Our team fights in the super-heavyweight class and needs a two-wheeled combat robot with a horizontal spinning bar. Flipping opponents are common, so it must drive and strike equally well after landing upside down. It fights on a flat steel floor among dust and metal chips, and travels to events in a small trailer. We build one machine and repair it ourselves between bouts with hand tools.

It must take the trailer wheels that we already stock: tyre 400 mm across and 110 mm wide, four coned holes on a 101.6 mm circle, centre hole 67 mm. Rivals ram the sides, so the wheels need protection there.

The crew must be able to lock the weapon for handling. They must also be able to switch off all power from outside the weapon's reach, whichever way up the robot lies. If the radio signal fails, everything must stop driving.

| Target or limit | Value |
|---|---|
| Yearly volume | 1 |
| Mass, ready to fight (class rule) | at most 154 kg |
| Length, weapon pointing ahead | at most 2,200 mm |
| Width, weapon pointing ahead | at most 1,200 mm |
| Height | at most 450 mm |
| Electric supply | 48 V nominal; 6.5 kW with every drive at its rating |
| Bout | 3 min, averaging 80% of that power |
| Drive torque at each wheel | 110 N m peak |
| Top speed | at least 3.5 m/s |
| Drive torque at the weapon | 100 N m peak |
| Energy in the weapon at working speed | at least 12 kJ |
| Weapon at rest after switching off | within 60 s |
| Push on either side, level with the wheels | 1,500 N |
| Parts and materials | at most 10,000 euros |

## Design

**1. What the blows ask for**

The weapon sets the worst load. A rotor of 2.9 kg m² (worked out in 3) at 1,000 rpm carries 2.9 × 105 = 305 N m s. Stopped dead at a 0.70 m tip, it sends 305 / 0.70 = 440 N s into its shaft. I assume that a bite lasts 10 ms, which makes 44 kN. That duration is the least certain number here.

The second case is ramming a wall at 4.2 m/s and stopping in 90 mm: 4.2² / (2 × 0.09) = 98 m/s², or 10 g.

**2. A bar at mid-height, held from both sides**

A bar above the body would lie underneath after a flip. I put it at axle height, between an upper and a lower frame 250 mm apart, so it strikes about 200 mm above the floor either way up.

A single arm would be lighter, but its 30 mm shaft would stand out 133 mm: 44 kN × 133 mm / 2,650 mm³ = 2,200 MPa. Held at both ends, each end takes 22 kN about 36 mm from its bearing: 300 MPa.

Each frame is a V of two 76 × 35 × 3.2 mm channels, 10 degrees off the centre line. A sideways blow then runs mostly along the rails: 22 / (2 sin 10°) = 63 kN each, or 150 MPa at a drilled section. Parallel rails would have to bend to carry it.

**3. Bar length: energy against air**

- Bar: 8.9 kg × 1.3² / 12 = 1.3 kg m².
- Four teeth: 3.3 kg × 0.61² = 1.2 kg m².
- Their bolts and nuts: 1.2 kg × 0.58² = 0.4 kg m².
- Energy at 1,000 rpm: ½ × 2.9 × 105² = 16 kJ.
- Air torque, roughly: 1.2 × 1.2 × 0.038 × 105² × 0.70⁴ / 4 = 36 N m.

With 100 mm more on each arm the robot would still fit the length limit, but air torque grows with the fourth power, to about 62 N m. With 150 mm less on each, the bar holds about 10 kJ even at 1,100 rpm and misses the target.

The bar is S355 channel, 76 × 38 × 6.35 mm. At 1,100 rpm its ends pull 37 kN on 570 mm² at the centre bore: 65 MPa. The teeth are 42CrMo4, flared to 150 mm so that either corner can strike. Three M16 bolts hold each pair.

**4. Turning the bar without breaking the motor**

A 48 V brushed motor gives 19 N m at 2,300 rpm, too little to drive the bar directly. Pulleys of 100 and 208 mm pitch diameter give 2.08:1: 39.5 N m rated, 104 N m peak and 1,100 rpm. A chain would pass every dead stop to the motor; a V-belt slips.

Full torque needs a pull difference of 100 / 0.104 = 960 N. With 190 N left in the slack side the tension ratio is 6, and the groove can hold about 20. A sprung idler takes up stretch, and two keepers hold a slack belt in the motor pulley.

The rotor turns on two 30206 taper bearings around a fixed shaft, which also ties the noses together. Its hub is in two halves of 42CrMo4, bolted together through the bar and lined up by a long spigot. Both halves are hollowed to save mass.

A 16 mm pin locks the bar. It goes in from whichever nose is on top, through the bar and into the other nose. A short pin from the upper nose to the pulley would miss the flipped robot: that nose would first have to be raised by at least 10 mm, with the bar free to swing at the crew. At 100 N m the bar presses on the pin with 100 / 0.074 = 1,350 N, which bends it at 1,350 N × 256 mm / 4 / 402 mm³ = 215 MPa at most; its C45 yields at 305 MPa or more. A clip just inside the top nose keeps it in.

**5. Wheels that take knocks, and castors on both faces**

With about two thirds of the weight on the tyres (an estimate), each carries 500 N. At a friction of 0.8 it slips at 80 N m, so a 110 N m gearmotor can spin it. At 200 rpm the speed is π × 0.4 × 200 / 60 = 4.2 m/s.

Putting the wheel on the gearbox shaft would save two bearings a side, but blows would reach the gears. Instead a 25 mm 42CrMo4 axle runs in two flange bearings 66 mm apart. At 10 g a wheel sees 4.9 kN about 40 mm outboard: 128 MPa in the axle, and 7.9 kN on a bearing with a dynamic rating of 14 kN. That is about the static rating of this size, so a hard ram may mark its races: a stronger outer bearing has to be chosen before release. The hub is 7075 aluminium, which leaves its keyway a margin of about four: the key presses at 8.8 kN / (24 × 3 mm) = 122 MPa.

Four fixed 60 mm castors stand in the rails, two on each face, level with the tyres. They skid sideways in turns: 470 N × 0.3 × 0.6 m = 85 N m, against 169 N m from the wheels at their rated torque.

**6. Side guards that come off**

Each guard is a 51 × 25 × 3 mm channel on four struts. At mid-span, 1,500 N × 440 mm / 4 / 961 mm³ = 172 MPa in S355. The struts see about 3 MPa. Four screws release a guard for a wheel change.

**7. Power for three minutes**

Four 12 V, 16 Ah lead blocks make 48 V. A bout averages 5.2 kW; at about 45 V that is about 115 A, and the blocks give 127 A for 3 min. Lithium would be lighter, but the cost aim favours lead. The blocks weigh 24.4 kg and sit behind the axle to balance the bar.

Current passes a 250 A fuse and a keyed master switch. The switch's auxiliary contact also drops the weapon contactor, so the coasting bar cannot feed the supply. On loss of signal the controllers stop and the contactor opens.

Main leads are 25 mm² and drive leads 16 mm². They stay inside the body and pass the motor shelf through grommets. The rear panel is polycarbonate, so that the aerial can work behind it. Two windows in it reach the switches, and nothing is wired to it.

**8. Making one**

One machine pays for no moulds or castings, so stock sections, cut plate and bought units serve the cost aim.

- Rails, guards, struts, bar: sawn and drilled.
- Plates, brackets, covers, tray: laser-cut, bent where needed; bends keep inside radii of 2.5 to 6 mm.
- Hubs, axles, pulleys, weapon shaft, lock pin: turned. The bearing seats are bored true to the spigot or its socket.
- Rear panel: milled. Radio box: printed, floor down.
- Nose seats: bored loose and welded on one mandrel, with a rod through both lock holes, once the noses are in place, because welding the noses would pull finished bores out of line.

**9. Assembly**

1. Weld the body in a jig, then rails, noses, seats, struts and pads; paint.
2. Bolt on the castors; fit gearmotors, bearings, axles and hubs.
3. Slide in the floor with the radio; add fuse, switches and wheel controllers.
4. Slide in the shelf with weapon motor, idler and controller.
5. Fit the deck, wire it, then load the batteries from the rear.
6. Build the rotor, slide it between the noses with the belt round it, pass the shaft through and fit the lock pin.
7. Fit the front plate and tension the belt through its two key holes; close the panels; fit wheels and guards.

**10. Service**

Batteries come out at the rear, once the lid, rear panel, battery straps and their rods are off. A new belt means drawing the weapon shaft and sliding the rotor out.

**11. Check against the brief**

| Target | Verdict |
|---|---|
| 154 kg | To be tested: about 150 kg estimated; cables, weld metal and paint may use nearly all the rest |
| Length 2,200 mm | Met: about 1,990 mm |
| Width 1,200 mm | Met: 1,040 mm with the weapon ahead; the weapon sweeps about 1,400 mm |
| Height 450 mm | Met: 400 mm |
| Stock wheels | Met: four studs on 101.6 mm, a 66.5 mm pilot in the 67 mm hole |
| 48 V, 6.5 kW | Not shown: the shaft outputs alone make 4.6 + 2 × 0.94 = 6.5 kW, so the input with losses has to be worked out and the controllers limited to suit; at full power the blocks would not last 3 min |
| 3 min bout | To be tested: 115 A against 127 A |
| Wheel 110 N m | Not shown: it is the gearmotor's peak rating, without margin, and the torque at the controller's 110 A limit has to be measured; the tyres slip at about 80 N m |
| 3.5 m/s | Met: 4.2 m/s |
| Weapon 100 N m | To be tested: 104 N m before belt losses, which may use up the margin |
| 12 kJ | Met by calculation: 16 kJ at 1,000 rpm; the speed under air drag is to be tested |
| At rest in 60 s | To be tested: about 40 s estimated, without a brake |
| Side push 1,500 N | Met: 172 MPa against a yield of 355 MPa |
| Either way up | Met: castors on both faces |
| Weapon lock | Met either way up: a 16 mm pin from the nose on top, through the bar and into the other nose |
| Switch-off outside the weapon's reach | Met: about 585 mm behind its sweep, with one switch for the motors and one for the radio |
| Loss of signal | To be tested with the wheels raised |
| Dust and chips | Open: they can enter under the raised lid, through the rear windows, and round the front plate and through its belt notch; screens and covers there aren't in the model yet |
| Small trailer | To be asked: its bed must take 1,990 × 1,040 mm |
| Repair with hand tools | To be tried: a belt and a bar change between bouts |
| 10,000 euros | Not costed; stock sections, brushed motors and lead blocks serve it |

These weak spots stay open:

- The belt is exposed ahead of the body and needs a cover there.
- The 24 V gearmotors rely on their controllers to limit the 48 V supply; a cut-out for a failed controller has to be worked out.
- The shaft end clears the floor by only 28 mm, so a ramp steeper than about 4 degrees would catch it. The team must say how it loads the trailer.
- The real length of a blow is unknown, and 44 kN is only its mean. The sums in 2 must be redone with a measured peak.
- A dead stop as assumed in 1 would bend the bar: 44 kN × 0.70 m / 2 / 17,350 mm³ = 890 MPa at its bore, far above the yield of S355. A bent bar has to be replaced. It is also above the tensile strength, 630 MPa at most, so the bar may break and throw a piece. Before release the robot needs a bar strong and tough enough to survive such a stop, and that need is missed. An open channel also twists under the blow, which this sum leaves out, so a harder steel alone may not do. Still to be worked out are the bar's section, its steel and hardening, and its joints with the hubs and teeth, all within what is left of the 154 kg. The model doesn't have that bar yet: it still has the S355 channel.

design.py (build123d, millimetres) builds the pieces and their assembly, and ends with product, the parts list, where each made piece names the folder of its shop programs. Its other words: bodies: what moves as one, the first standing still; joins: how the copies of a body hold; joints: a tree, each at 0 in the pose drawn; after: joints that move first; holds_by: the pair that keeps a setting, or hand, or load; loose: taken away before the rest moves; flexible: thin and springy; stops: copies that meet at the end of a range; couples: gears, screws, belts and cables; rolls: how it runs on the floor; springs: their two ends; cables: drawn only; order: each copy with the way it comes from, and how far; show: about six seconds of the product at work; along: threaded on before the wire is fixed; bends: pressed aside as the other moves; in_place: wound, tied or threaded where it sits; yearly: how many are made in a year; spec: the ratings, loads, sizes and flows of such a product; turn: leaves its place by turning; drives: what moves each axis; tools: tool points with their payload. Part 1 of 4:

FILE: design.py
"""Two-wheeled, invertible combat robot with a horizontal spinning bar.

In the sizes X is forward and Y left; heights (_Z) are taken from the axle line, about which the frame is symmetric.
The robot stands turned by HEADING.
"""
import math

from build123d import *


# ---------------------------------------------------------------- stock and standards
COVER_T, PANEL_T, GAUGE_T, PLATE_T, THICK_T, SEAT_T, SLAB_T = 2.28, 3.04, 4.76, 6.35, 7.94, 9.53, 12.7
CLEAR = {3: 3.4, 4: 4.5, 5: 5.5, 6: 6.6, 8: 9, 9.525: 10.5, 10: 11, 12: 13.5, 16: 17}  # ISO 273; 9.525 is 3/8-16 UNC
PITCH = {3: 0.5, 4: 0.7, 5: 0.8, 6: 1, 8: 1.25, 9.525: 1.5875, 10: 1.5, 12: 1.75, 16: 2, 30: 1.5}
HEXAGON = {4: (7, 2.8, 3.2, 5), 5: (8, 3.5, 4.7, 6.2), 6: (10, 4, 5.2, 7), 8: (13, 5.3, 6.8, 9.2), 10: (16, 6.4, 8.4, 11.4), 12: (18, 7.5, 10.8, 0), 16: (24, 10, 14.8, 19.6), 30: (46, 0, 19, 30)}  # flats, head, nut, lock nut
CAP_HEAD = {4: (7, 3), 6: (10, 5), 8: (13, 6), 10: (16, 8)}  # ISO 4762: head, key
BUTTON_HEAD = {4: (7.6, 2.5), 5: (9.5, 3), 6: (10.5, 4), 8: (14, 5), 9.525: (16.7, 5.56), 10: (17.5, 6)}  # ISO 7380: head, key
WASHER = {8: (8.4, 16, 1.6), 16: (17, 30, 3)}  # ISO 7089
LARGE_WASHER = (6.4, 18, 1.6)  # ISO 7093, M6
WELD_NUT = {6: (10, 5), 8: (14, 6.5)}  # DIN 928: side, height
LOCK_WASHER = (11.8, 2.5, 1.6)  # DIN 127 B, M6: outside, width, thickness
LEAD_IN, ROOT_R, CORNER_R, SLIDING_FIT, PRESS_FIT = 0.8, 0.4, 3, 0.02, 0.05

# ---------------------------------------------------------------- wheels: 8 x 3.75 trailer rim, four coned holes on 101.6, centre hole 67
TYRE_R, TYRE_W, TYRE_Y, TYRE_WALL = 200, 110, 375, 9
GROOVE_AT, GROOVE_W, GROOVE_R = (-24, -8, 8, 24), 3.5, 194
BEAD_R, RIM_HALF, RIM_LIP_R, RIM_WELL_R, RIM_T = 101.5, 47.5, 122, 88, 2.5
DISC_OFFSET, DISC_T, WHEEL_PILOT, PILOT_PLAY, STUD_CIRCLE, STUD_M, WHEEL_ANGLE = 16, 3.5, 67, 0.5, 101.6, 12, 20
SEAT_CONE, SEAT_D, WHEEL_NUT = 60, 18, (19, 15, 3)  # the nuts' cones centre the rim; nut: flats, height, depth in the disc

# ---------------------------------------------------------------- rails: 3-inch channel, which meet at the nose
RAIL_W, RAIL_H, RAIL_T, RAIL_ANGLE = 76.2, 34.925, 3.175, 10
HALF_GAP, RAIL_REAR_X, NOSE_X, NOSE_HALF, SHAFT_X = 125, -255, 1180, 30, 1000
SEAT_REAR, SEAT_FRONT, SEAT_LAND, SEAT_BORE, SHAFT_CLEAR_D, NOSE_BEND_R = 38, 98, 7, 30.2, 34, 3.2
# The weapon lock: a pin through both noses, the pulley and the bar, kept by an R-clip. It goes in from whichever nose is on top, and is drawn out last, once the robot is armed
LOCK_R, LOCK_HOLE, LOCK_CLEAR_D, LOCK_PIN, LOCK_HEAD, LOCK_EYE, LOCK_CLIP = 74, 16.27, 20, (16, 280), (25, 4.5), (4, 17), (3.2, 60)  # 41/64 inch drill; eye: across, from the head; clip: wire, length
CASTOR_X, CASTOR_D, CASTOR_W, CASTOR_BOLTS, CASTOR_T, CASTOR_M = 600, 60, 25, 84, 3, 8
RAIL_SLOPE = math.tan(math.radians(RAIL_ANGLE))
RAIL_ACROSS = RAIL_W / math.cos(math.radians(RAIL_ANGLE))
RAIL_X = NOSE_X + (NOSE_HALF - RAIL_ACROSS / 2) / RAIL_SLOPE  # where the rails' centre lines cross
RAIL_TAIL = (RAIL_REAR_X - RAIL_X) / math.cos(math.radians(RAIL_ANGLE)) - RAIL_W / 2 * RAIL_SLOPE
RAIL_END = -RAIL_W / 2 / RAIL_SLOPE  # where their inner flanges meet
NOSE_TIP = (NOSE_X - RAIL_X) / math.cos(math.radians(RAIL_ANGLE)) - RAIL_W / 2 * RAIL_SLOPE
CASTOR_Y = (RAIL_X - CASTOR_X) * RAIL_SLOPE
CASTOR_Z = TYRE_R - CASTOR_D / 2

# ---------------------------------------------------------------- body
REAR_X, MIDDLE_X, FRONT_X, FACE_X, BODY_HALF = -272, 60, 185, 260, 250
HORN_X, HORN_Z = 232, 80  # the side plates narrow to the front struts
ANGLE_W, ANGLE_T, ANGLE_GAUGE, PANEL_M, COVER_GAP = 25.4, 6.35, 17, 6, 3.5
LID_SCREW_Y, COVER_SCREW_Y, CORNER_SCREW_Y = (-125, 0, 125), (-105, 0, 105), (221, 242)
LID_RISE, LID_BEND_R, LID_WIDE_X, SKIRT_HALF, SKIRT_Z, CORNER_TIP_X = 19.05, 2.5, -262, 170, 98, -40
FACE_HALF, FACE_EDGE_Z, FACE_SLOPE, FACE_FOOT_HALF, NOTCH_HALF, NOTCH_Z = 282, 78, 11.5, 100, 77, 55
FACE_SCREW_Y, FACE_SCREW_Z, STRUT_BOLT_Y = 88, -5, 270
REAR_SCREW_Y, REAR_PANEL_Z, REAR_T, SWITCH_WINDOW, RADIO_SWITCH_WINDOW = (-225, -135, -45, 45, 135, 225), 124, 12.7, (50, 150), (40, 70)
FLOOR_SCREW_Y, FLOOR_HALF, FLOOR_ENDS, COUNTERSINK_D = (-160, -55, 55, 160), 245, (-264, 177), 13.5
SIDE_Y = BODY_HALF + GAUGE_T
FLOOR_Z = -HALF_GAP + ANGLE_T + GAUGE_T  # top of the floor
LID_Z = HALF_GAP + COVER_T + LID_RISE

# ---------------------------------------------------------------- wheel guards
GUARD_Y, GUARD_H, GUARD_W, GUARD_T = 520, 50.8, 25.4, 3
STRUT_W, STRUT_H, STRUT_T, STRUT_R, STRUT_ANGLE, STRUT_LAND = 25.4, 19.05, 2.1, 3.5, 12, 2
PAD_L, GUARD_SCREW_X, GUARD_SCREW_Z, GUARD_M = 52, 220, 11, 8  # the guard unbolts to change a wheel
PAD_Y = GUARD_Y - GUARD_W - SEAT_T
STRUT_COS, STRUT_SLOPE = math.cos(math.radians(STRUT_ANGLE)), math.tan(math.radians(STRUT_ANGLE))
STRUT_L = (PAD_Y - SIDE_Y) / STRUT_COS
STRUT_Z = GUARD_H / 2 - STRUT_LAND - STRUT_H / 2 / STRUT_COS + (PAD_Y - SIDE_Y) * STRUT_SLOPE  # at the side plate
SLEEVE_D, SLEEVE_T, SLEEVE_L = 11.112, 2.2, STRUT_W - 2 * STRUT_T
STRUT_BOLT_AT = (STRUT_BOLT_Y - SIDE_Y) / STRUT_COS
STRUT_BOLT_Z = STRUT_Z - (STRUT_BOLT_Y - SIDE_Y) * STRUT_SLOPE

# ---------------------------------------------------------------- wheel drives
AXLE_D, AXLE_INNER_Y, AXLE_M, AXLE_THREAD_L, COLLAR_D, COLLAR_Y = 25, 221, 16, 35, 31, 360
KEY_W, KEY_H, KEY_SEAT, KEY_TO, COUPLING_KEY_L, HUB_KEY_L = 8, 7, 8.5, 15.8, 50, 32  # DIN 6885
UNIT_SIDE, UNIT_BOLTS, UNIT_FLANGE, UNIT_H, UNIT_M, UNIT_RING_D, GRUB_AT, GRUB_TURNS = 95, 70, 14, 35.8, 10, 33.7, 30.8, (30, 150)  # size 205 flange unit
BRACKET_W, BRACKET_DEEP, BRACKET_H, BRACKET_R, BRACKET_HOLE, BRACKET_SLOT = 140, 66, 110, 6, 48, (70, 30, 39)  # slot: length, width, height over the web
COUPLING_D, COUPLING_L, COUPLING_SCREW_AT, SET_M = 44, 58, 15, 6
WHEEL_HUB_D, WHEEL_FLANGE_D, WHEEL_FLANGE_T, WHEEL_HUB_L = 50, 126, 10, 44
GEARBOX_L, GEARBOX_HALF, GEARMOTOR_OFFSET, GEARMOTOR_D, GEARMOTOR_L = 52, 48, 52, 89, 164
GEARMOTOR_POSTS, GEARMOTOR_POST_X = (84, 119), -2
GEARMOTOR_Y, OUTRIGGER_Y = BODY_HALF - BRACKET_DEEP, SIDE_Y + BRACKET_DEEP
HUB_FACE_Y = TYRE_Y + DISC_OFFSET
AXLE_SEAT_END = COLLAR_Y + WHEEL_HUB_L - 6 - AXLE_INNER_Y
COLLAR_Z, AXLE_RELIEF_D = (OUTRIGGER_Y + UNIT_H - AXLE_INNER_Y, COLLAR_Y - AXLE_INNER_Y), 13  # along the axle
HUB_KEY_AT = (COLLAR_Z[1] + AXLE_SEAT_END) / 2

# ---------------------------------------------------------------- bar, teeth and rotor
BAR_HALF, BAR_W, BAR_H, BAR_T, BAR_Z, BAR_BORE = 650, 76.2, 38.1, 6.35, -5, 50
TOOTH_M, TOOTH_BOLT_AT = 16, (25, 75, 125)  # from the bar's end
TOOTH_TAIL, TOOTH_REACH, TOOTH_SPAN, TOOTH_POINT, TOOTH_LAND, CHANNEL_PLAY = 150, 45, 150, 8, 3, 0.5
HUB_D, LOWER_HUB_D, HUB_END_Z, SPACER_D, SPACER_T = 76.2, 72, 109, 62, 14
BELT_Z, PULLEY_W, BAR_PITCH_D = 82, 24, 208
PULLEY_RIM_R, PULLEY_WEB_T, WINDOW_R, SPOKE_W, SPOKES, WINDOW_CORNER = 88, 12, 58, 32, 3, 8
PULLEY_BORE, PULLEY_BOLTS, PULLEY_M, HUB_FLANGE_D, HUB_FLANGE_T = 75, 94, 8, 112, 10
SHAFT_D, SHAFT_Z, SHAFT_PLAIN = 30, (-172, 159), 135  # M30 x 1.5 beyond the plain length
CASTLE_NUT, SHAFT_PIN = (18, 11, 42, 7), (6, 40, 1.2)  # DIN 937: height, hexagon, crown, slot; ISO 8752: across, length, wall
CUP_D, TAPER_T, CONE_W, CONE_Z, SEAL_D, SEAL_W = 62, 17.25, 16, 99.5, 40, 7  # 30206 bearings and 40 x 62 x 7 seals
HUB_BORE, SPIGOT_D, SPIGOT_FIT, SPIGOT_Z, NECK_D, NECK_Z = 40, 49.5, 0.05, -70, 62, (34, 41)
RELIEF_D, RELIEF_Z = 53, 16  # leaves an edge of the cup free for a drift
UPPER_CHAMBER, LOWER_CHAMBER = (67, 46, 76), (64, 20, 60)  # across, from, to: the hubs are hollowed out to keep the robot in its weight class
HUB_BOLT_GRID, HUB_M, FOOT_T, LOWER_FLANGE_T = (84, 34), 10, 14, 12
TUBE_D, TUBE_T, CONE_SHIM = 38.1, 3.9, (30.1, 37, 1)  # the shim ring stays inside the cage of the 30206
BAR_INSIDE = BAR_W - 2 * BAR_T - 2 * CHANNEL_PLAY
FOOT_Z = BAR_Z + BAR_T + FOOT_T
SEAT_Z = HALF_GAP + PANEL_T + SEAT_T
SHAFT_PIN_Z = SEAT_Z + CASTLE_NUT[1] + CASTLE_NUT[3] / 2
PULLEY_Z = BELT_Z - PULLEY_W / 2

# ---------------------------------------------------------------- weapon drive
BELT_W, BELT_H, BELT_OVER_PITCH, BELT_ANGLE = 17, 11, 4.2, 40  # B section
GROOVE_PITCH_W, GROOVE_H, MOTOR_GROOVE, BAR_GROOVE = 14, 14, 34, 38  # ISO 4183: the angle goes by the pulley's size
SLIDE_X, TAKE_UP, MOTOR_X = 114, 40, 105  # a new belt leaves 11 to tighten it, and 29 to lift it off
MOTOR_Z, MOTOR_D, MOTOR_H = 50, 201, 143
MOTOR_PILOT, MOTOR_BOLTS, MOTOR_M, MOTOR_SHAFT_D, MOTOR_SHAFT_L = 114.3, 149.2, 9.525, 22.225, 44.5  # NEMA 56C face, 7/8 inch shaft
MOTOR_SCREW_L, KEEPER_SCREW_L, HEAD_RECESS = 25.4, 31.75, (18, 4.5)  # the idler's arm swings over the sunk heads
MOTOR_KEY, MOTOR_KEY_L, MOTOR_KEY_SEAT, MOTOR_KEY_TO, MOTOR_POST = 4.76, 30, 8.5, 13.5, (88, 25, -115)
MOTOR_PITCH_D, MOTOR_HUB_D, MOTOR_HUB_L = 100, 50, 14
MOTOR_PLATE_HALF, MOTOR_PLATE_Y, WING_X, WING_Y, CLAMP_X, CLAMP_Y, CLAMP_M = 72, 132, (26, 38, 58), 150, (-35, 25), 118, 8
SHELF_X, SHELF_STEP, SHELF_EDGE, SHELF_R = 62, (84, 172), 234, 6
SHELF_EAR_X, SHELF_EAR_Z, SHELF_LIP_Z, SHELF_LIP_TAPER = (92, 200), 98, -20, (126, 35)
DROP_X, WEAPON_DROP_X, GROMMET = 198, 224, (16, 9.5, 21, 2)  # hole, bore, flange, its thickness
SHELF_BOLT_X, SHELF_BOLT_Z, SHELF_M = (110, 178), 82, 8
JACK_X, JACK_Y, JACK_RISE, JACK_SIDE, JACK_L, JACK_M, JACK_SCREW_L = 194, 142, 8, 19.05, 20, 8, 60
IDLER_PIVOT, IDLER_ELBOW, IDLER_AT, IDLER_CRANK, SPRING_ANCHOR = (78, -152), (160, -146), (203, -86), (88, -222), (234, -222)  # with 640 N in the belt
IDLER_SWING, STOP_R, STOP_ANGLE, STOP_PIN, STOP_PLAY, IDLER_BLOCK_W = (-4, 9), 42, -15, (8, 20), 0.5, 22  # out, in
IDLER_D, IDLER_W, IDLER_HOLES, IDLER_BEARING, IDLER_ARM_W, IDLER_CRANK_W, IDLER_BOSS, IDLER_SPACER_D = 100, 19, (66, 6, 24), (10, 30, 9), 18, 15, 24, 15  # holes: circle, count, size
CLIP_T, CLIP_B, CLIP_LUG, CLIP_EYE, CLIP_GAP, CLIP_GROOVE_D, CLIP_GROOVE_W = 1.2, 3, 4.8, 2, 5.5, 31.4, 1.3  # DIN 472, 30 x 1.2
PIVOT, ARM_POST, ANCHOR_POST = (10, 10, 8, 13, 16, 7), (8, 6, 6, 11, 13, 5.5), (10, 12, 8, 13, 16, 7)  # shoulder screws: shoulder, its length, thread, its length, head, its height
IDLER_EYE_D, IDLER_SHIM = 10.03, (10.1, 16, 1)  # DIN 988
SPRING_D, SPRING_WIRE, SPRING_COILS, SPRING_FREE = 20, 3.2, 26, 121
KEEPER_R, KEEPER_FOOT_R, KEEPER_W, KEEPER_H, KEEPER_BEND_R = 57.5, 87, 20, 31, 3.2
MOTOR_PLATE_Z, MOTOR_SEAT_D = MOTOR_Z + SLAB_T, MOTOR_PILOT + 0.2
IDLER_ARM_Z = MOTOR_PLATE_Z + IDLER_SHIM[2]
IDLER_SPACER_L = BELT_Z - IDLER_BEARING[2] / 2 - IDLER_ARM_Z - THICK_T
HOOK_X = (IDLER_CRANK[0] - ARM_POST[0] / 2 - SPRING_WIRE, SPRING_ANCHOR[0] + ANCHOR_POST[0] / 2 + SPRING_WIRE)  # the spring's ends
SPRING_L, SPRING_Z = HOOK_X[1] - HOOK_X[0], MOTOR_Z + SPRING_D / 2 + 1

# ---------------------------------------------------------------- batteries and electrics
BATTERY, BATTERY_X, BATTERY_GAP, POST_H, POST_INSET, PACKER_W, PACKER_Y = (76, 181, 160), -180, 8, 7, 12, 30, (30, 160)
TRAY_T, TRAY_PLAY, TRAY_H, TRAY_R, TRAY_SCREWS, TRAY_M, PAD_T = PANEL_T, 0.5, 40, 3.2, (110, 300), 5, 3
STRAP_Y, STRAP_L, STRAP_W, LID_POST_AF, LID_POST_TAP, LINK_W = 66, 150, 30, 12.7, 26, 18
BOOT_D, BOOT_Z, BOOT_WALL, BOOT_GRIP = 22, (-6, 11.5), 2, 0.2
LEDGE_X, LEDGE_W, LEDGE_WINDOW, DECK_X, DECK_HALF, BUFFER_X, BUFFER_Y, BUFFER_H, BUFFER_M, BUFFER_STUD = (-90, 22), 50, (68, 28), (-97, 32), 162, (-80, 12), 150, 15, 4, 10
BUS_X, BUS_Y, BUS_H, BUS_SENSE_X, BUS_SCREW_X, BASE_T = (-78, -52, -26, 6), 20, (22, 38), 22, (-65, -10), 6
CONTACTOR_Y, CONTACTOR_POST, CONTACTOR_SCREW, COIL_TAB = -90, 34, (15, 46), (25, 8, 13)
BOARD_AT, BOARD, BOARD_CORNER, BOARD_HOLES, STANDOFF_L, STANDOFF_D = (-22, 105), (44, 70, 1.6), 2, (36, 62), 10, 4.2
BOARD_PLUGS = {"supply": (-12, -20), "coil": (4, -20), "signal": (-2.54, 29)}  # first pin of each header
PLUG_PITCH = {"supply": 3.96, "coil": 2.5, "signal": 2.54}  # JST VH, JST XH and Molex KK, so that no plug fits another's header
CONTROLLER_AT, CONTROLLER_FEET, CONTROLLER_POST, CONTROLLER_SOCKET = (110, 188), 84, (29, 17, 25), (-38, 13)
CHOPPER_AT, CHOPPER, CHOPPER_BASE, CHOPPER_FEET, CHOPPER_SOCKET = (136, 192), (72, 100, 45), (104, 3), (88, 60), (-22, -28)  # the weapon controller
CHOPPER_SUPPLY, CHOPPER_OUTPUT = ((19, 39), (19, 4)), ((-18, 15), (14, 33))  # plus and minus studs: on its top (x, y), on its side (x, z)
FUSE_X, FUSE_Z, FUSE_POSTS, FUSE_SCREWS, FUSE_TAP = -120, -45, 61, 96, 16
RECESS_X, RECESS_LEG, RECESS_R, RECESS_SCREW, SWITCH_BRACKET, RADIO_BRACKET = -232, 36, 3.2, (22, 35), (56, 148), (40, 96)  # the switches stand forward of the rear panel
KEY_PADDLE, AUX_TAB = (36, 20, 6), (6, -18, 50)
LAMP_Z, LAMP, CHARGE_Z, CHARGE_SOCKET = 56, (12, 24, 14, 2, 15, 2.5), -58, (16, 24, 20, 3, 19, 3)  # thread, its length, flange, its height, nut's flats, its height
SWITCH_Y, SWITCH_DEEP, SWITCH_POSTS, SWITCH_SCREWS, SWITCH_FLANGE_T, SWITCH_NOSE, BAYONET = 220, 48, 28, 64, 8, 22, (3, 8, 12)  # pin: across, reach, depth
RADIO_AT, RADIO, RADIO_WALL, RADIO_BOSS, RADIO_LID_T, FOAM_T, RADIO_WINDOW, RADIO_M = (-175, 218), (150, 52, 30), 3, 8, 2, 6, (50, 14, 32), 4
RECEIVER, RADIO_CELLS, RADIO_POCKET_X, SOCKET_Y, PLUG = (56, 34, 18), (56, 30, 18), 32, (-13, -8, -3, 2, 7), (8, 2.6, 14)
TOGGLE_Y, TOGGLE_Z, TOGGLE_M, TOGGLE_DEEP, RADIO_JACK_Z, RADIO_JACK = 225, -14, 6, 15, 14, (8, 13, 10, 2, 13, 4)
AERIAL_AT, AERIAL_M, AERIAL_BASE, AERIAL_TAB = (-84, -15), 8, (16, 14), 20  # on the radio's lid
COIL_FUSE, P_CLIP_AT, P_CLIP_M = (10, 40), (48, -62), 4
P_CLIP_W, P_CLIP_T, P_CLIP_GAP, P_CLIP_REACH = 10, 1.2, 0.2, 13  # reach: from its loop to its screw
P_CLIP_R = COIL_FUSE[0] / 2 + P_CLIP_T
COIL_FUSE_AT = (P_CLIP_AT[0] - P_CLIP_REACH, P_CLIP_AT[1], HALF_GAP - ANGLE_T - P_CLIP_R)
LUGS = {"Main lug": (8.4, 14, 27, 9, 13), "Battery lug": (6.4, 14, 27, 9, 13), "Drive lug": (6.4, 12, 24, 7.5, 11)}  # hole, palm, reach, tube, barrel
LUG_T, LUG_SEAT, PLUG_IN = 2, 17, 6
BATTERY_Z = FLOOR_Z + TRAY_T + PAD_T
STRAP_Z = BATTERY_Z + BATTERY[2]
LID_POST_L = LID_Z - STRAP_Z - GAUGE_T
TRAY = (2 * BATTERY[0] + BATTERY_GAP + 2 * TRAY_PLAY, 2 * BATTERY[1] + BATTERY_GAP + 2 * TRAY_PLAY)  # inside
DECK_Z = BRACKET_H / 2 + PLATE_T + BUFFER_H + PANEL_T  # top of the deck
BOARD_Z = DECK_Z - PANEL_T + STANDOFF_L
CONTACTOR_LINK_PITCH = -BUS_Y - CONTACTOR_Y - CONTACTOR_POST
RADIO_SCREWS = (RADIO[0] - RADIO_BOSS, RADIO[1] - RADIO_BOSS)
LINER_T = RADIO[2] - RADIO_WALL - 2 * FOAM_T
RECEIVER_Z = RADIO_WALL + FOAM_T - (RECEIVER[2] - LINER_T) / 2  # it squeezes each pad by a quarter

UP, DOWN = (Align.CENTER, Align.CENTER, Align.MIN), (Align.CENTER, Align.CENTER, Align.MAX)
SIDES = (-1, 1)  # right, left


def outline(*corners, on=Plane.XY):
    """A polygon. A third number rounds that corner, or chamfers it if negative."""
    with BuildSketch(on) as shape:
        Polygon(*[corner[:2] for corner in corners], align=None)
        for x, y, *edge in corners:
            if edge:
                vertex = shape.vertices().sort_by_distance((x, y, 0))[0]
                fillet(vertex, edge[0]) if edge[0] > 0 else chamfer(vertex, -edge[0])
    return shape.sketch


def half_section(*corners):
    """Corners (radius, height) of a round piece."""
    return outline(*corners, on=Plane.XZ)


def over_x(*corners):
    """The corners and their mirror images in the X axis."""
    return [*corners, *[(x, -y, *edge) for x, y, *edge in reversed(corners)]]


def over_y(*corners):
    return [*corners, *[(-x, y, *edge) for x, y, *edge in reversed(corners)]]


def channel(width, height, wall, on):
    return outline(*over_y((width / 2, 0), (width / 2, height), (width / 2 - wall, height), (width / 2 - wall, wall)), on=on)


def grid(dx, dy, x=0, y=0):
    return [(x + i * dx / 2, y + j * dy / 2) for j in SIDES for i in SIDES]


def circle_of(d, count, start=0):
    turns = [math.radians(start + 360 * k / count) for k in range(count)]
    return [(d / 2 * math.cos(a), d / 2 * math.sin(a)) for a in turns]


def rail_outside(x):
    return NOSE_HALF + (NOSE_X - x) * RAIL_SLOPE


def between_rails(x):
    """Half the width of a cover that lies between the rails."""
    return rail_outside(x) - RAIL_ACROSS - COVER_GAP


def v_groove(pitch_d, angle, z):
    """Corners of a B-section groove, from its lower lip to its upper."""
    top, slope = pitch_d / 2 + BELT_OVER_PITCH, math.tan(math.radians(angle / 2))
    lip = GROOVE_PITCH_W / 2 + BELT_OVER_PITCH * slope
    floor = lip - GROOVE_H * slope
    return [(top, z - lip), (top - GROOVE_H, z - floor), (top - GROOVE_H, z + floor), (top, z + lip)]


# ================================================================ welded frame
def rail_frame(hand):
    return Pos(RAIL_X, 0) * Rot(0, 0, -hand * RAIL_ANGLE)


def rail_holes(hand):
    """The castor's bolts, fore and aft of it, in the rail's own frame."""
    return [tuple((rail_frame(hand).inverse() * Pos(CASTOR_X + s * CASTOR_BOLTS / 2, hand * CASTOR_Y)).position)[:2] for s in SIDES]


def make_left_rail():
    with BuildPart() as rail:
        extrude(channel(RAIL_W, RAIL_H, RAIL_T, Plane.YZ.offset(RAIL_TAIL)), RAIL_END - RAIL_TAIL)
        with Locations(*rail_holes(1)):
            Hole(CLEAR[CASTOR_M] / 2)
    return rail.part


def make_right_rail():
    with BuildPart() as rail:
        add(make_left_rail())
        mirror(about=Plane.XZ, mode=Mode.REPLACE)
    return rail.part


NOSE_RAIL = Pos(-SHAFT_X, 0) * rail_frame(1)  # the left rail, seen from the weapon shaft
NOSE_TANGENT = RAIL_W / 2 - PANEL_T - NOSE_BEND_R
LOCK_AT = (LOCK_R, 0)  # on the centre line, so that the holes of both noses meet


def nose_point(along, across):
    return tuple((NOSE_RAIL * Pos(along, across)).position)[:2]


def nose_web(across):
    """The nose's flat part, drawn out so far from the rails' centre lines."""
    edge = [nose_point(RAIL_END, across), nose_point(NOSE_TIP, across)] + ([nose_point(NOSE_TIP, NOSE_TANGENT)] if across > NOSE_TANGENT else [])
    with BuildSketch() as web:
        add(outline((nose_point(RAIL_END, -RAIL_W / 2)[0], 0), *over_x(*edge)))
        Circle(SHAFT_CLEAR_D / 2, mode=Mode.SUBTRACT)
        with Locations(LOCK_AT):
            Circle(LOCK_CLEAR_D / 2, mode=Mode.SUBTRACT)
    return web.sketch


def make_nose():
    # Carries the rails' outer flanges on to the tip, and is butt-welded to them in place of one long mitre
    outer, inner, start = RAIL_W / 2, RAIL_W / 2 - PANEL_T, NOSE_TANGENT - 1
    section = outline((start, 0), (outer, 0, NOSE_BEND_R + PANEL_T), (outer, RAIL_H), (inner, RAIL_H), (inner, PANEL_T, NOSE_BEND_R), (start, PANEL_T), on=Plane.YZ.offset(RAIL_END))
    with BuildPart() as nose:
        extrude(NOSE_RAIL * section, NOSE_TIP - RAIL_END)
        mirror(about=Plane.XZ)
        extrude(nose_web(NOSE_TANGENT), PANEL_T)
    return nose.part


def make_nose_seat():
    """The two seats are bored loose, and welded last of all, on a mandrel of the shaft's size through both and a rod through their lock holes."""
    half = lambda x: rail_outside(SHAFT_X + x) - PANEL_T - SEAT_LAND
    with BuildPart() as seat:
        extrude(outline(*over_x((SEAT_FRONT, half(SEAT_FRONT), 2 * CORNER_R), (-SEAT_REAR, half(-SEAT_REAR), 2 * CORNER_R))), SEAT_T)
        with Locations((0, 0, SEAT_T)):
            CounterSinkHole(SEAT_BORE / 2, SEAT_BORE / 2 + LEAD_IN, counter_sink_angle=90)
        with Locations(LOCK_AT):
            Hole(LOCK_HOLE / 2)
    return seat.part


RECESS_SCREWS = [(RECESS_X - RECESS_SCREW[0], s * RECESS_SCREW[1]) for s in SIDES]


def make_side_plate():
    with BuildPart() as plate:
        extrude(outline(*over_x((FACE_X, HORN_Z), (HORN_X, HORN_Z, 2 * CORNER_R), (FRONT_X, HALF_GAP), (REAR_X, HALF_GAP))), GAUGE_T)
        Hole(BRACKET_HOLE / 2)
        with GridLocations(UNIT_BOLTS, UNIT_BOLTS, 2, 2):
            Hole(CLEAR[UNIT_M] / 2)
        with Locations(*[(x, SHELF_BOLT_Z) for x in SHELF_BOLT_X]):
            Hole(CLEAR[SHELF_M] / 2)
        with Locations(*[(FUSE_X, FUSE_Z + s * FUSE_SCREWS / 2) for s in SIDES], *RECESS_SCREWS):
            Hole(CLEAR[PANEL_M] / 2)
    return plate.part


def cross_member(flat_holes, upright_holes=()):
    """Angle across the body, tapped for the panels."""
    section = outline((0, 0), (ANGLE_W, 0), (ANGLE_W, ANGLE_T), (ANGLE_T, ANGLE_T), (ANGLE_T, ANGLE_W), (0, ANGLE_W), on=Plane.YZ)
    with BuildPart() as member:
        extrude(section, BODY_HALF, both=True)
        with Locations(*[(y, ANGLE_GAUGE) for y in flat_holes]):
            Hole(PANEL_M / 2)
        for y in upright_holes:
            with Locations(Plane((y, 0, ANGLE_GAUGE), z_dir=(0, -1, 0))):
                Hole(PANEL_M / 2)
    return member.part


MIDDLE_HOLES = sorted([*LID_SCREW_Y, *[s * CORNER_SCREW_Y[1] for s in SIDES]])
FRONT_HOLES = sorted([*COVER_SCREW_Y, *[s * y for s in SIDES for y in CORNER_SCREW_Y]])


def make_rear_cross_member():
    return cross_member(FLOOR_SCREW_Y, REAR_SCREW_Y)


P_CLIP_HOLE = (-P_CLIP_AT[1], MIDDLE_X - P_CLIP_AT[0])


def make_middle_cross_member():
    with BuildPart() as member:
        add(cross_member(MIDDLE_HOLES))
        with Locations(P_CLIP_HOLE):
            Hole(P_CLIP_M / 2)
    return member.part


def make_front_cross_member():
    return cross_member(FRONT_HOLES)


def make_drive_bracket():
    # Inside a side plate it carries the gearmotor, outside it the outer axle bearing
    inner, outer = BRACKET_W / 2, BRACKET_W / 2 + GAUGE_T
    section = outline(*over_y((outer, 0, BRACKET_R + GAUGE_T), (outer, BRACKET_DEEP), (inner, BRACKET_DEEP), (inner, GAUGE_T, BRACKET_R)), on=Plane.XZ)
    with BuildPart() as bracket:
        extrude(section, BRACKET_H / 2, both=True)
        Hole(BRACKET_HOLE / 2)
        with GridLocations(UNIT_BOLTS, UNIT_BOLTS, 2, 2):
            Hole(CLEAR[UNIT_M] / 2)
        with BuildSketch(Plane.YZ):  # lets a key in to the set screws
            with Locations((0, BRACKET_SLOT[2])):
                SlotOverall(*BRACKET_SLOT[:2])
        extrude(amount=BRACKET_W, both=True, mode=Mode.SUBTRACT)
    return bracket.part


LEDGE_MIDDLE = (sum(LEDGE_X) / 2, GEARMOTOR_Y + GAUGE_T - LEDGE_W / 2)
LEDGE_HOLES = [(x - LEDGE_MIDDLE[0], BUFFER_Y - LEDGE_MIDDLE[1]) for x in BUFFER_X]


def make_deck_ledge():
    with BuildPart() as ledge:
        with BuildSketch():
            RectangleRounded(LEDGE_X[1] - LEDGE_X[0], LEDGE_W, CORNER_R)
            RectangleRounded(*LEDGE_WINDOW, 2 * CORNER_R, mode=Mode.SUBTRACT)
        extrude(amount=PLATE_T)
        with Locations(*LEDGE_HOLES):
            Hole(BUFFER_M / 2)
    return ledge.part


def make_guard_strut():
    square = (1, 0, -STRUT_SLOPE)
    with BuildPart() as strut:
        with BuildSketch(Plane.YZ.offset(-STRUT_H)):
            RectangleRounded(STRUT_W, STRUT_H, STRUT_R)
            RectangleRounded(STRUT_W - 2 * STRUT_T, STRUT_H - 2 * STRUT_T, STRUT_R - STRUT_T, mode=Mode.SUBTRACT)
        extrude(amount=STRUT_L + 2 * STRUT_H)
        split(bisect_by=Plane((0, 0, 0), z_dir=square))
        split(bisect_by=Plane((STRUT_L, 0, 0), z_dir=square), keep=Keep.BOTTOM)
        with Locations(Plane((STRUT_BOLT_AT, 0, 0), z_dir=(0, 1, 0))):  # for the front plate's bolts; vents the welds
            Hole(CLEAR[PANEL_M] / 2)
    return strut.part


def make_strut_sleeve():
    """Tacked into a front strut before that is welded on, so that the bolt cannot crush the tube."""
    with BuildPart() as sleeve:
        Cylinder(SLEEVE_D / 2, SLEEVE_L)
        Hole(SLEEVE_D / 2 - SLEEVE_T)
    return sleeve.part


PAD_HOLES = [(GUARD_SCREW_X - FACE_X + PAD_L / 2, s * GUARD_SCREW_Z) for s in SIDES]


def make_guard_pad():
    with BuildPart() as pad:
        with BuildSketch():
            RectangleRounded(PAD_L, GUARD_H, CORNER_R / 2)
        extrude(amount=SEAT_T)
        with Locations(*PAD_HOLES):
            Hole(GUARD_M / 2)
    return pad.part


GUARD_HOLES = grid(2 * GUARD_SCREW_X, 2 * GUARD_SCREW_Z)


def make_guard():
    with BuildPart() as guard:
        extrude(channel(GUARD_H, GUARD_W, GUARD_T, Plane.YZ), FACE_X, both=True)
        with Locations(*GUARD_HOLES):
            Hole(CLEAR[GUARD_M] / 2)
    return guard.part


# ================================================================ panels
STRUT_SCREWS = grid(2 * STRUT_BOLT_Y, 2 * STRUT_BOLT_Z)
FACE_SCREWS = [(s * FACE_SCREW_Y, FACE_SCREW_Z) for s in SIDES]
REAR_SCREWS = [(y, s * (HALF_GAP - ANGLE_GAUGE)) for s in SIDES for y in REAR_SCREW_Y]
SKIRT_SCREWS = [(y, z) for y, z in REAR_SCREWS if z > 0 and abs(y) < SKIRT_HALF]
CLEAR_OF_SKIRT = [hole for hole in REAR_SCREWS if hole not in SKIRT_SCREWS]
LID_SPACERS = [(MIDDLE_X - ANGLE_GAUGE, y) for y in LID_SCREW_Y]
LID_POSTS = [(BATTERY_X, s * STRAP_Y) for s in SIDES]
COVER_SCREWS = [(FRONT_X - ANGLE_GAUGE, y) for y in COVER_SCREW_Y]
CORNER_SCREWS = [(MIDDLE_X - ANGLE_GAUGE, CORNER_SCREW_Y[1]), *[(FRONT_X - ANGLE_GAUGE, y) for y in CORNER_SCREW_Y]]
FLOOR_SCREWS = [(REAR_X + ANGLE_GAUGE, y) for y in FLOOR_SCREW_Y] + [(FRONT_X - ANGLE_GAUGE, y) for y in FRONT_HOLES[1:-1]]
CONTROLLER_BUFFERS = [spot for s in SIDES for spot in grid(CONTROLLER_FEET, CONTROLLER_FEET, CONTROLLER_AT[0], s * CONTROLLER_AT[1])]
RADIO_FEET = [(RADIO_AT[0] + s * RADIO_WINDOW[0], RADIO_AT[1]) for s in SIDES]
TRAY_HOLES = grid(*TRAY_SCREWS, BATTERY_X)


def make_front_plate():
    """Its edges follow the struts; the belt runs through the notch."""
    edge = lambda y: FACE_EDGE_Z + (FACE_HALF - y) * math.tan(math.radians(FACE_SLOPE))
    corners = [(FACE_FOOT_HALF, -edge(FACE_FOOT_HALF), CORNER_R), (FACE_HALF, -FACE_EDGE_Z, CORNER_R), (FACE_HALF, FACE_EDGE_Z, CORNER_R),
               (NOTCH_HALF, edge(NOTCH_HALF), CORNER_R), (NOTCH_HALF, NOTCH_Z, CORNER_R)]
    with BuildPart() as plate:
        extrude(outline(*over_y(*corners)), PANEL_T)
        with Locations(*STRUT_SCREWS, *FACE_SCREWS):
            Hole(CLEAR[PANEL_M] / 2)
        with Locations(*[(s * JACK_Y, MOTOR_Z + JACK_RISE) for s in SIDES]):  # a key reaches the jack screws through these
            Hole(CLEAR[JACK_M] / 2)
    return plate.part


def make_rear_panel():
    # Rear armour, battery hatch and the aerial's window. Nothing is wired to it: fingers reach the switches through its two windows
    with BuildPart() as panel:
        with BuildSketch():
            RectangleRounded(2 * SIDE_Y, 2 * REAR_PANEL_Z, CORNER_R)
            for y, window in ((-SWITCH_Y, SWITCH_WINDOW), (TOGGLE_Y, RADIO_SWITCH_WINDOW)):
                with Locations((y, 0)):
                    RectangleRounded(*window, 4 * CORNER_R, mode=Mode.SUBTRACT)
        extrude(amount=REAR_T)
        with Locations(*REAR_SCREWS):
            Hole(CLEAR[PANEL_M] / 2)
    return panel.part


def make_front_cover():
    rear = MIDDLE_X - ANGLE_W
    with BuildPart() as cover:
        extrude(outline(*over_x((FRONT_X, between_rails(FRONT_X), CORNER_R), (rear, between_rails(rear), CORNER_R))), COVER_T)
        with Locations(*LID_SPACERS, *COVER_SCREWS):
            Hole(CLEAR[PANEL_M] / 2)
    return cover.part


def make_corner_cover():
    edge = lambda x: rail_outside(x) + COVER_GAP / 2
    with BuildPart() as cover:
        extrude(outline((FRONT_X, edge(FRONT_X), CORNER_R), (FRONT_X, SIDE_Y, CORNER_R), (CORNER_TIP_X, SIDE_Y, CORNER_R / 2), (CORNER_TIP_X, edge(CORNER_TIP_X), CORNER_R / 2)), COVER_T)
        with Locations(*CORNER_SCREWS):
            Hole(CLEAR[PANEL_M] / 2)
    return cover.part


def lid_corners():
    return [(MIDDLE_X, between_rails(MIDDLE_X), CORNER_R), (LID_WIDE_X, between_rails(LID_WIDE_X), CORNER_R), (LID_WIDE_X, SKIRT_HALF, CORNER_R)]


def make_lid():
    """Stands clear of the front cover, so that cooling air gets in."""
    inside, drop = REAR_X - REAR_T, SKIRT_Z - LID_Z
    skirt = outline((REAR_X + 1, 0), (REAR_X + 1, COVER_T), (inside - COVER_T, COVER_T, LID_BEND_R + COVER_T), (inside - COVER_T, drop), (inside, drop), (inside, 0, LID_BEND_R), on=Plane.XZ)
    with BuildPart() as lid:
        extrude(outline(*over_x(*lid_corners(), (REAR_X, SKIRT_HALF))), COVER_T)
        extrude(skirt, SKIRT_HALF, both=True)
        with Locations(*LID_SPACERS, *LID_POSTS):
            Hole(CLEAR[PANEL_M] / 2)
        with Locations(*[Plane((inside, y, z - LID_Z), z_dir=(1, 0, 0)) for y, z in SKIRT_SCREWS]):
            Hole(CLEAR[PANEL_M] / 2, COVER_T)
    return lid.part


def make_floor():
    with BuildPart() as floor:
        extrude(outline(*over_x((FLOOR_ENDS[1], FLOOR_HALF, 2 * CORNER_R), (FLOOR_ENDS[0], FLOOR_HALF, 2 * CORNER_R))), GAUGE_T)
        with Locations(*[(x, y, GAUGE_T) for x, y in FLOOR_SCREWS]):
            CounterSinkHole(CLEAR[PANEL_M] / 2, COUNTERSINK_D / 2, counter_sink_angle=90)
        with Locations(*LID_POSTS):
            Hole(CLEAR[PANEL_M] / 2)
        with Locations(*CONTROLLER_BUFFERS):
            Hole(CLEAR[BUFFER_M] / 2)
        with Locations(*RADIO_FEET):
            Hole(RADIO_M / 2)
        with Locations(*TRAY_HOLES):
            Hole(CLEAR[TRAY_M] / 2)
    return floor.part


# ================================================================ wheel drives
AXLE_KEYWAY_END = (COUPLING_KEY_L - KEY_W) / 2 + 1  # centre of the open keyway's round end


def make_axle():
    r, collar, thread = (AXLE_D - SLIDING_FIT) / 2, COLLAR_Z, AXLE_M / 2
    end, relief = AXLE_SEAT_END + AXLE_THREAD_L, (AXLE_RELIEF_D / 2, AXLE_SEAT_END + 2 * PITCH[AXLE_M])
    with BuildPart() as axle:
        revolve(half_section((0, 0), (r, 0, -LEAD_IN), (r, collar[0], ROOT_R), (COLLAR_D / 2, collar[0]), (COLLAR_D / 2, collar[1]), (r, collar[1], ROOT_R),
                             (r, AXLE_SEAT_END, -LEAD_IN), (relief[0], AXLE_SEAT_END), relief, (thread, relief[1]), (thread, end, -1.5), (0, end)), Axis.Z)
        with BuildSketch(Plane((0, KEY_SEAT, 0), x_dir=(0, 0, 1), z_dir=(0, 1, 0))):
            SlotCenterToCenter(2 * AXLE_KEYWAY_END, KEY_W)  # open end, which slides on to the coupling's key
            with Locations((HUB_KEY_AT, 0)):
                SlotOverall(HUB_KEY_L, KEY_W)
        extrude(amount=KEY_H, mode=Mode.SUBTRACT)
    return axle.part


def make_coupling():
    bore, outside = AXLE_D / 2, COUPLING_D / 2
    with BuildPart() as coupling:
        revolve(half_section((bore, 0, -LEAD_IN), (outside, 0, -LEAD_IN), (outside, COUPLING_L, -LEAD_IN), (bore, COUPLING_L, -LEAD_IN)), Axis.Z)
        Box(KEY_W, KEY_TO, COUPLING_L, align=(Align.CENTER, Align.MIN, Align.MIN), mode=Mode.SUBTRACT)
        with Locations(*[Plane((0, 0, z), z_dir=(0, 1, 0)) for z in (COUPLING_SCREW_AT, COUPLING_L - COUPLING_SCREW_AT)]):
            Cylinder(SET_M / 2, COUPLING_D, align=UP, mode=Mode.SUBTRACT)
    return coupling.part


STUDS = circle_of(STUD_CIRCLE, 4, 45)


def make_wheel_hub():
    bore, face, pilot = AXLE_D / 2, HUB_FACE_Y - COLLAR_Y, (WHEEL_PILOT - PILOT_PLAY) / 2
    with BuildPart() as hub:
        revolve(half_section((bore, 0, -LEAD_IN), (WHEEL_HUB_D / 2, 0, -LEAD_IN), (WHEEL_HUB_D / 2, face - WHEEL_FLANGE_T, CORNER_R), (WHEEL_FLANGE_D / 2, face - WHEEL_FLANGE_T, -LEAD_IN),
                             (WHEEL_FLANGE_D / 2, face, -LEAD_IN), (pilot, face, ROOT_R), (pilot, WHEEL_HUB_L, -LEAD_IN), (bore, WHEEL_HUB_L, -LEAD_IN)), Axis.Z)
        Box(KEY_W, KEY_TO, WHEEL_HUB_L, align=(Align.CENTER, Align.MIN, Align.MIN), mode=Mode.SUBTRACT)
        with Locations(*STUDS):
            Hole(STUD_M / 2)
    return hub.part


def make_axle_washer():
    with BuildPart() as washer:
        Cylinder(WHEEL_HUB_D / 2, PLATE_T, align=UP)
        Hole(CLEAR[AXLE_M] / 2)
    return washer.part


def make_rim():
    seat, well, lip = BEAD_R - RIM_T, RIM_WELL_R - RIM_T, RIM_HALF + RIM_T
    tyre_side = [(RIM_WELL_R, 16, 4), (BEAD_R, 26, 4), (BEAD_R, RIM_HALF, 2), (RIM_LIP_R - 2, RIM_HALF, 5), (RIM_LIP_R, RIM_HALF + 7)]
    air_side = [(RIM_LIP_R - RIM_T, RIM_HALF + 7.5), (RIM_LIP_R - 4, lip, 3), (seat, lip, 4.5), (seat, 27.3, 3), (well, 17.3, 6)]
    face, back = DISC_OFFSET + DISC_T, DISC_OFFSET
    with BuildPart() as rim:
        revolve(half_section(*over_x(*tyre_side, *air_side)), Axis.Z)
        revolve(half_section((WHEEL_PILOT / 2, back, -LEAD_IN), (68, back, 4), (well - DISC_T, 6, 4), (well - DISC_T, -8), (well + 1, -8), (well + 1, 7), (69.5, face, 7), (WHEEL_PILOT / 2, face)), Axis.Z)
        with Locations(*[(x, y, face) for x, y in STUDS]):
            CounterSinkHole(CLEAR[STUD_M] / 2, SEAT_D / 2, counter_sink_angle=SEAT_CONE)
        with BuildSketch():  # slots between the disc's four lands
            with PolarLocations(0, 4):
                SlotArc(Edge.make_circle(77, start_angle=-17, end_angle=17), 6)
        extrude(amount=face, mode=Mode.SUBTRACT)
        with Locations(Rot(0, 0, 45) * Plane((RIM_WELL_R + 5, 0, 22), z_dir=(-0.6, 0, 0.8)).location):  # valve
            Cylinder(4, 24, align=UP)
    return rim.part


def make_wheel_nut():
    """The face of the rim's disc is at z = 0."""
    flats, height, sunk = WHEEL_NUT
    cone = lambda z: SEAT_D / 2 + z * math.tan(math.radians(SEAT_CONE / 2))
    with BuildPart() as nut:
        extrude(hexagon(flats, Plane.XY.offset(-sunk)), height)
        revolve(half_section((0, -sunk), (cone(-sunk), -sunk), (cone(sunk + 1), sunk + 1), (cone(sunk + 1), height - sunk, -1.5), (0, height - sunk)), Axis.Z, mode=Mode.INTERSECT)
        Hole(STUD_M / 2)
    return nut.part


def make_tyre():
    half, crown = TYRE_W / 2, TYRE_R - TYRE_WALL
    outside = [(TYRE_R, 16, 100), (TYRE_R - 4.5, half - 17, 12), (TYRE_R - 19, half - 6, 30), (156, half + 1, 60), (134, half - 3, 25), (RIM_LIP_R - 1, RIM_HALF), (BEAD_R, RIM_HALF, -2.5)]
    inside = [(BEAD_R, RIM_HALF - TYRE_WALL), (RIM_LIP_R, RIM_HALF - TYRE_WALL, 30), (156, half - TYRE_WALL + 1, 40), (crown - 5, half - 19, 16), (crown, 14, 50)]
    with BuildPart() as tyre:
        revolve(half_section(*over_x(*outside, *inside)), Axis.Z)
        with BuildSketch(Plane.XZ):  # ribbed tread
            with Locations(*[(GROOVE_R, z) for z in GROOVE_AT]):
                Rectangle(TYRE_WALL, GROOVE_W, align=(Align.MIN, Align.CENTER))
        revolve(axis=Axis.Z, mode=Mode.SUBTRACT)
    return tyre.part


def make_gearmotor():
    """The output stands on the origin, the motor lies behind it."""
    rear = GEARMOTOR_OFFSET + GEARMOTOR_D / 2 + 0.5
    with BuildPart() as case:
        extrude(outline(*over_x((GEARBOX_HALF, GEARBOX_HALF, 12), (-rear, GEARBOX_HALF, 40))), -GEARBOX_L)
        fillet(case.edges().group_by(Axis.Z)[0], 3)
        Cylinder(BRACKET_HOLE / 2 - 0.15, 3, align=UP)  # pilot
        chamfer(case.edges().group_by(Axis.Z)[-1], LEAD_IN)
        with Locations((-GEARMOTOR_OFFSET, 0, -GEARBOX_L)):
            Cylinder(GEARMOTOR_D / 2 - 1.5, GEARMOTOR_L - GEARBOX_L - 20, align=DOWN)
        with Locations((-GEARMOTOR_OFFSET, 0, -GEARMOTOR_L)):  # brush end
            Cylinder(GEARMOTOR_D / 2, 20, align=UP)
        chamfer(case.edges().group_by(Axis.Z)[0], 4)
        with Locations(*[Plane((GEARMOTOR_POST_X, 0, -z), z_dir=(1, 0, 0)) for z in GEARMOTOR_POSTS]):
            Cylinder(7, 12, align=DOWN)
            Cylinder(3, 11, align=DOWN, mode=Mode.SUBTRACT)
        Hole(AXLE_D / 2 + 0.05, 30.1)
        with GridLocations(UNIT_BOLTS, UNIT_BOLTS, 2, 2):
            Hole(UNIT_M / 2, 18)
    return case.part


def make_gearmotor_output():
    end = AXLE_INNER_Y - GEARMOTOR_Y - 1
    with BuildPart() as shaft:
        revolve(half_section((0, -30), (AXLE_D / 2 - 0.01, -30), (AXLE_D / 2 - 0.01, end, -LEAD_IN), (0, end)), Axis.Z)
        with BuildSketch(Plane((0, KEY_SEAT, end + 1), x_dir=(0, 0, 1), z_dir=(0, 1, 0))):
            SlotOverall(COUPLING_KEY_L, KEY_W)
        extrude(amount=KEY_H, mode=Mode.SUBTRACT)
    return shaft.part


def make_bearing_housing():
    """With its insert's outer ring."""
    with BuildPart() as housing:
        with BuildSketch():
            RectangleRounded(UNIT_SIDE, UNIT_SIDE, (UNIT_SIDE - UNIT_BOLTS) / 2)
        extrude(amount=UNIT_FLANGE)
        fillet(housing.edges().group_by(Axis.Z)[-1], 1.5)
        with Locations((0, 0, UNIT_FLANGE)):
            Cone(33.5, 31.3, 13, align=UP)
        with Locations(Plane((0, 0, 21.5), z_dir=(0, 1, 0))):  # grease nipple
            Cylinder(3.5, 38, align=UP)
            Cylinder(2.2, 42, align=UP)
        Cylinder(39.9, 7.5, align=UP, mode=Mode.SUBTRACT)
        with Locations((0, 0, 24.5)):
            Cylinder(24.5, 3, align=UP, mode=Mode.SUBTRACT)
        Hole(UNIT_RING_D / 2 + 0.05)
        with GridLocations(UNIT_BOLTS, UNIT_BOLTS, 2, 2):
            Hole(6)
    return housing.part


GRUBS = [Rot(0, 0, turn) * Pos(0, 0, GRUB_AT) * Rot(0, 90, 0) for turn in GRUB_TURNS]

def make_bearing_inner_ring():
    with BuildPart() as ring:
        revolve(half_section((AXLE_D / 2, 1.7, -0.6), (UNIT_RING_D / 2, 1.7, -0.6), (UNIT_RING_D / 2, UNIT_H, -0.6), (AXLE_D / 2, UNIT_H, -0.6)), Axis.Z)
        with Locations(*GRUBS):
            Cylinder(SET_M / 2, UNIT_RING_D, align=UP, mode=Mode.SUBTRACT)
    return ring.part


def make_castor_fork():
    rise, half, inside = CASTOR_Z - HALF_GAP - RAIL_T, CASTOR_BOLTS / 2 + 10, CASTOR_W / 2 + 1
    with BuildPart() as fork:
        with BuildSketch():
            RectangleRounded(2 * half, 2 * (inside + CASTOR_T), CORNER_R)
        extrude(amount=CASTOR_T)
        for s in SIDES:
            extrude(outline(*over_y((22, CASTOR_T), (9, rise + 10, 8)), on=Plane.XZ.offset(s * inside)), s * CASTOR_T)
        with Locations(Plane((0, 0, rise), z_dir=(0, 1, 0))):  # riveted axle
            Cylinder(5, 2 * inside)
            with Locations(*[(0, 0, s * (inside + CASTOR_T + 2)) for s in SIDES]):
                Cylinder(7, 4)
        with Locations(*[(s * CASTOR_BOLTS / 2, 0) for s in SIDES]):
            Hole(CLEAR[CASTOR_M] / 2, CASTOR_T)
    return fork.part


def make_castor_wheel():
    r, half = CASTOR_D / 2, CASTOR_W / 2
    with BuildPart() as wheel:
        revolve(half_section(*over_x((r, half, 4), (r - 7, half), (r - 9, half - 3), (12, half - 3), (10, half + 0.8), (5.05, half + 0.8))), Axis.Z)
    return wheel.part


# ================================================================ rotor
HUB_BOLTS = grid(*HUB_BOLT_GRID)
TOOTH_BOLTS = [(s * (BAR_HALF - x), 0) for s in SIDES for x in TOOTH_BOLT_AT]
PULLEY_SCREWS = circle_of(PULLEY_BOLTS, 2 * SPOKES)
LOCK_HOLES = circle_of(2 * LOCK_R, SPOKES)  # one in each spoke, for balance


def make_bar():
    with BuildPart() as bar:
        extrude(channel(BAR_W, BAR_H, BAR_T, Plane.YZ), BAR_HALF, both=True)
        with Locations((0, 0, BAR_T)):
            CounterSinkHole(BAR_BORE / 2, BAR_BORE / 2 + LEAD_IN, counter_sink_angle=90)
        with Locations(*HUB_BOLTS):
            Hole(CLEAR[HUB_M] / 2)
        with Locations(*[(s * LOCK_R, 0) for s in SIDES]):  # for the lock pin
            Hole(LOCK_CLEAR_D / 2)
        with Locations(*TOOTH_BOLTS):
            Hole(CLEAR[TOOTH_M] / 2)
    return bar.part


def make_tooth():
    """Flared, so that it strikes with either corner. The shank lies between the bar's flanges."""
    shank, tip = BAR_INSIDE / 2, TOOTH_SPAN / 2
    with BuildPart() as tooth:
        extrude(outline(*over_x((TOOTH_REACH, tip), (TOOTH_REACH - TOOTH_POINT, tip), (6, shank, 10), (-TOOTH_TAIL, shank, 2 * CORNER_R))), THICK_T)
        split(bisect_by=Plane((TOOTH_REACH, 0, TOOTH_LAND), z_dir=(-1, 0, -1)))  # ground bevel
        with Locations(*[(-x, 0) for x in TOOTH_BOLT_AT]):
            Hole(CLEAR[TOOTH_M] / 2)
    return tooth.part


def chamber(bore, d, low, high):
    """Corners of a chamber in a bore of this radius, from its upper lip to its lower."""
    return [(bore, high, -LEAD_IN), (d / 2, high, CORNER_R), (d / 2, low, CORNER_R), (bore, low, -LEAD_IN)]


def make_upper_hub():
    """Its foot lies between the bar's flanges. Its long spigot passes through the bar, and holds the lower hub in line."""
    bore, cup, spigot, seat, rim = HUB_BORE / 2, (CUP_D - PRESS_FIT) / 2, (SPIGOT_D - SPIGOT_FIT) / 2, PULLEY_BORE / 2 - SPIGOT_FIT, HUB_FLANGE_D / 2
    web, flange, shoulder = BAR_Z + BAR_T, PULLEY_Z - HUB_FLANGE_T, CONE_Z - TAPER_T
    with BuildPart() as hub:
        revolve(half_section((bore, SPIGOT_Z, -LEAD_IN), (spigot, SPIGOT_Z, -LEAD_IN), (spigot, web, 2 * ROOT_R), (rim, web, -LEAD_IN), (rim, FOOT_Z, -LEAD_IN), (NECK_D / 2, FOOT_Z, CORNER_R),
                             (NECK_D / 2, NECK_Z[0], CORNER_R), (HUB_D / 2, NECK_Z[1]), (HUB_D / 2, flange, CORNER_R), (rim, flange, -LEAD_IN), (rim, PULLEY_Z, -LEAD_IN), (seat, PULLEY_Z, ROOT_R),
                             (seat, HUB_END_Z, -LEAD_IN), (cup, HUB_END_Z, -LEAD_IN), (cup, shoulder, ROOT_R), (RELIEF_D / 2, shoulder, -LEAD_IN),
                             *chamber(RELIEF_D / 2, *UPPER_CHAMBER), (RELIEF_D / 2, RELIEF_Z, CORNER_R), (bore, RELIEF_Z, -LEAD_IN)), Axis.Z)
        with Locations(*[(0, s * (BAR_INSIDE + rim) / 2, web) for s in SIDES]):  # flats
            Box(HUB_FLANGE_D, rim, FOOT_T + CORNER_R, align=UP, mode=Mode.SUBTRACT)
        with Locations(*[(x, y, web) for x, y in HUB_BOLTS]):
            Cylinder(HUB_M / 2, FOOT_T, align=UP, mode=Mode.SUBTRACT)
        with Locations(*[(x, y, PULLEY_Z) for x, y in PULLEY_SCREWS]):
            Hole(PULLEY_M / 2, HUB_FLANGE_T + CORNER_R)
    return hub.part


def make_lower_hub():
    """Drawn with its bearing uppermost. The cup's seat and the socket for the spigot are bored together."""
    bore, cup, outside, rim = SPIGOT_D / 2, (CUP_D - PRESS_FIT) / 2, LOWER_HUB_D / 2, HUB_FLANGE_D / 2
    web, flange, shoulder = -BAR_Z, LOWER_FLANGE_T - BAR_Z, CONE_Z - TAPER_T
    with BuildPart() as hub:
        revolve(half_section((bore, web, -LEAD_IN), (rim, web, -LEAD_IN), (rim, flange, -LEAD_IN), (outside, flange, 1), (outside, HUB_END_Z, -LEAD_IN),
                             (cup, HUB_END_Z, -LEAD_IN), (cup, shoulder, ROOT_R), (RELIEF_D / 2, shoulder, -ROOT_R), (RELIEF_D / 2, -SPIGOT_Z, ROOT_R), (bore, -SPIGOT_Z),
                             *chamber(bore, *LOWER_CHAMBER)), Axis.Z)
        with Locations(*HUB_BOLTS):
            Hole(CLEAR[HUB_M] / 2)
    return hub.part


def pulley_windows():
    with BuildSketch() as windows:
        Circle(PULLEY_RIM_R - 1)
        Circle(WINDOW_R, mode=Mode.SUBTRACT)
        with PolarLocations(WINDOW_R, SPOKES):
            Rectangle(2 * WINDOW_R, SPOKE_W, mode=Mode.SUBTRACT)
        fillet(windows.vertices(), WINDOW_CORNER)
    return windows.sketch


def make_bar_pulley():
    bore, top = PULLEY_BORE / 2, BAR_PITCH_D / 2 + BELT_OVER_PITCH
    with BuildPart() as pulley:
        revolve(half_section((bore, 0, -LEAD_IN), (top, 0, -LEAD_IN), *v_groove(BAR_PITCH_D, BAR_GROOVE, PULLEY_W / 2), (top, PULLEY_W, -LEAD_IN), (PULLEY_RIM_R, PULLEY_W, -LEAD_IN),
                             (PULLEY_RIM_R, PULLEY_WEB_T, 2 * ROOT_R), (bore, PULLEY_WEB_T, -LEAD_IN)), Axis.Z)
        extrude(pulley_windows(), PULLEY_W, mode=Mode.SUBTRACT)
        with Locations(*PULLEY_SCREWS):
            Hole(CLEAR[PULLEY_M] / 2)
        with Locations(*LOCK_HOLES):
            Hole(LOCK_HOLE / 2)
    return pulley.part
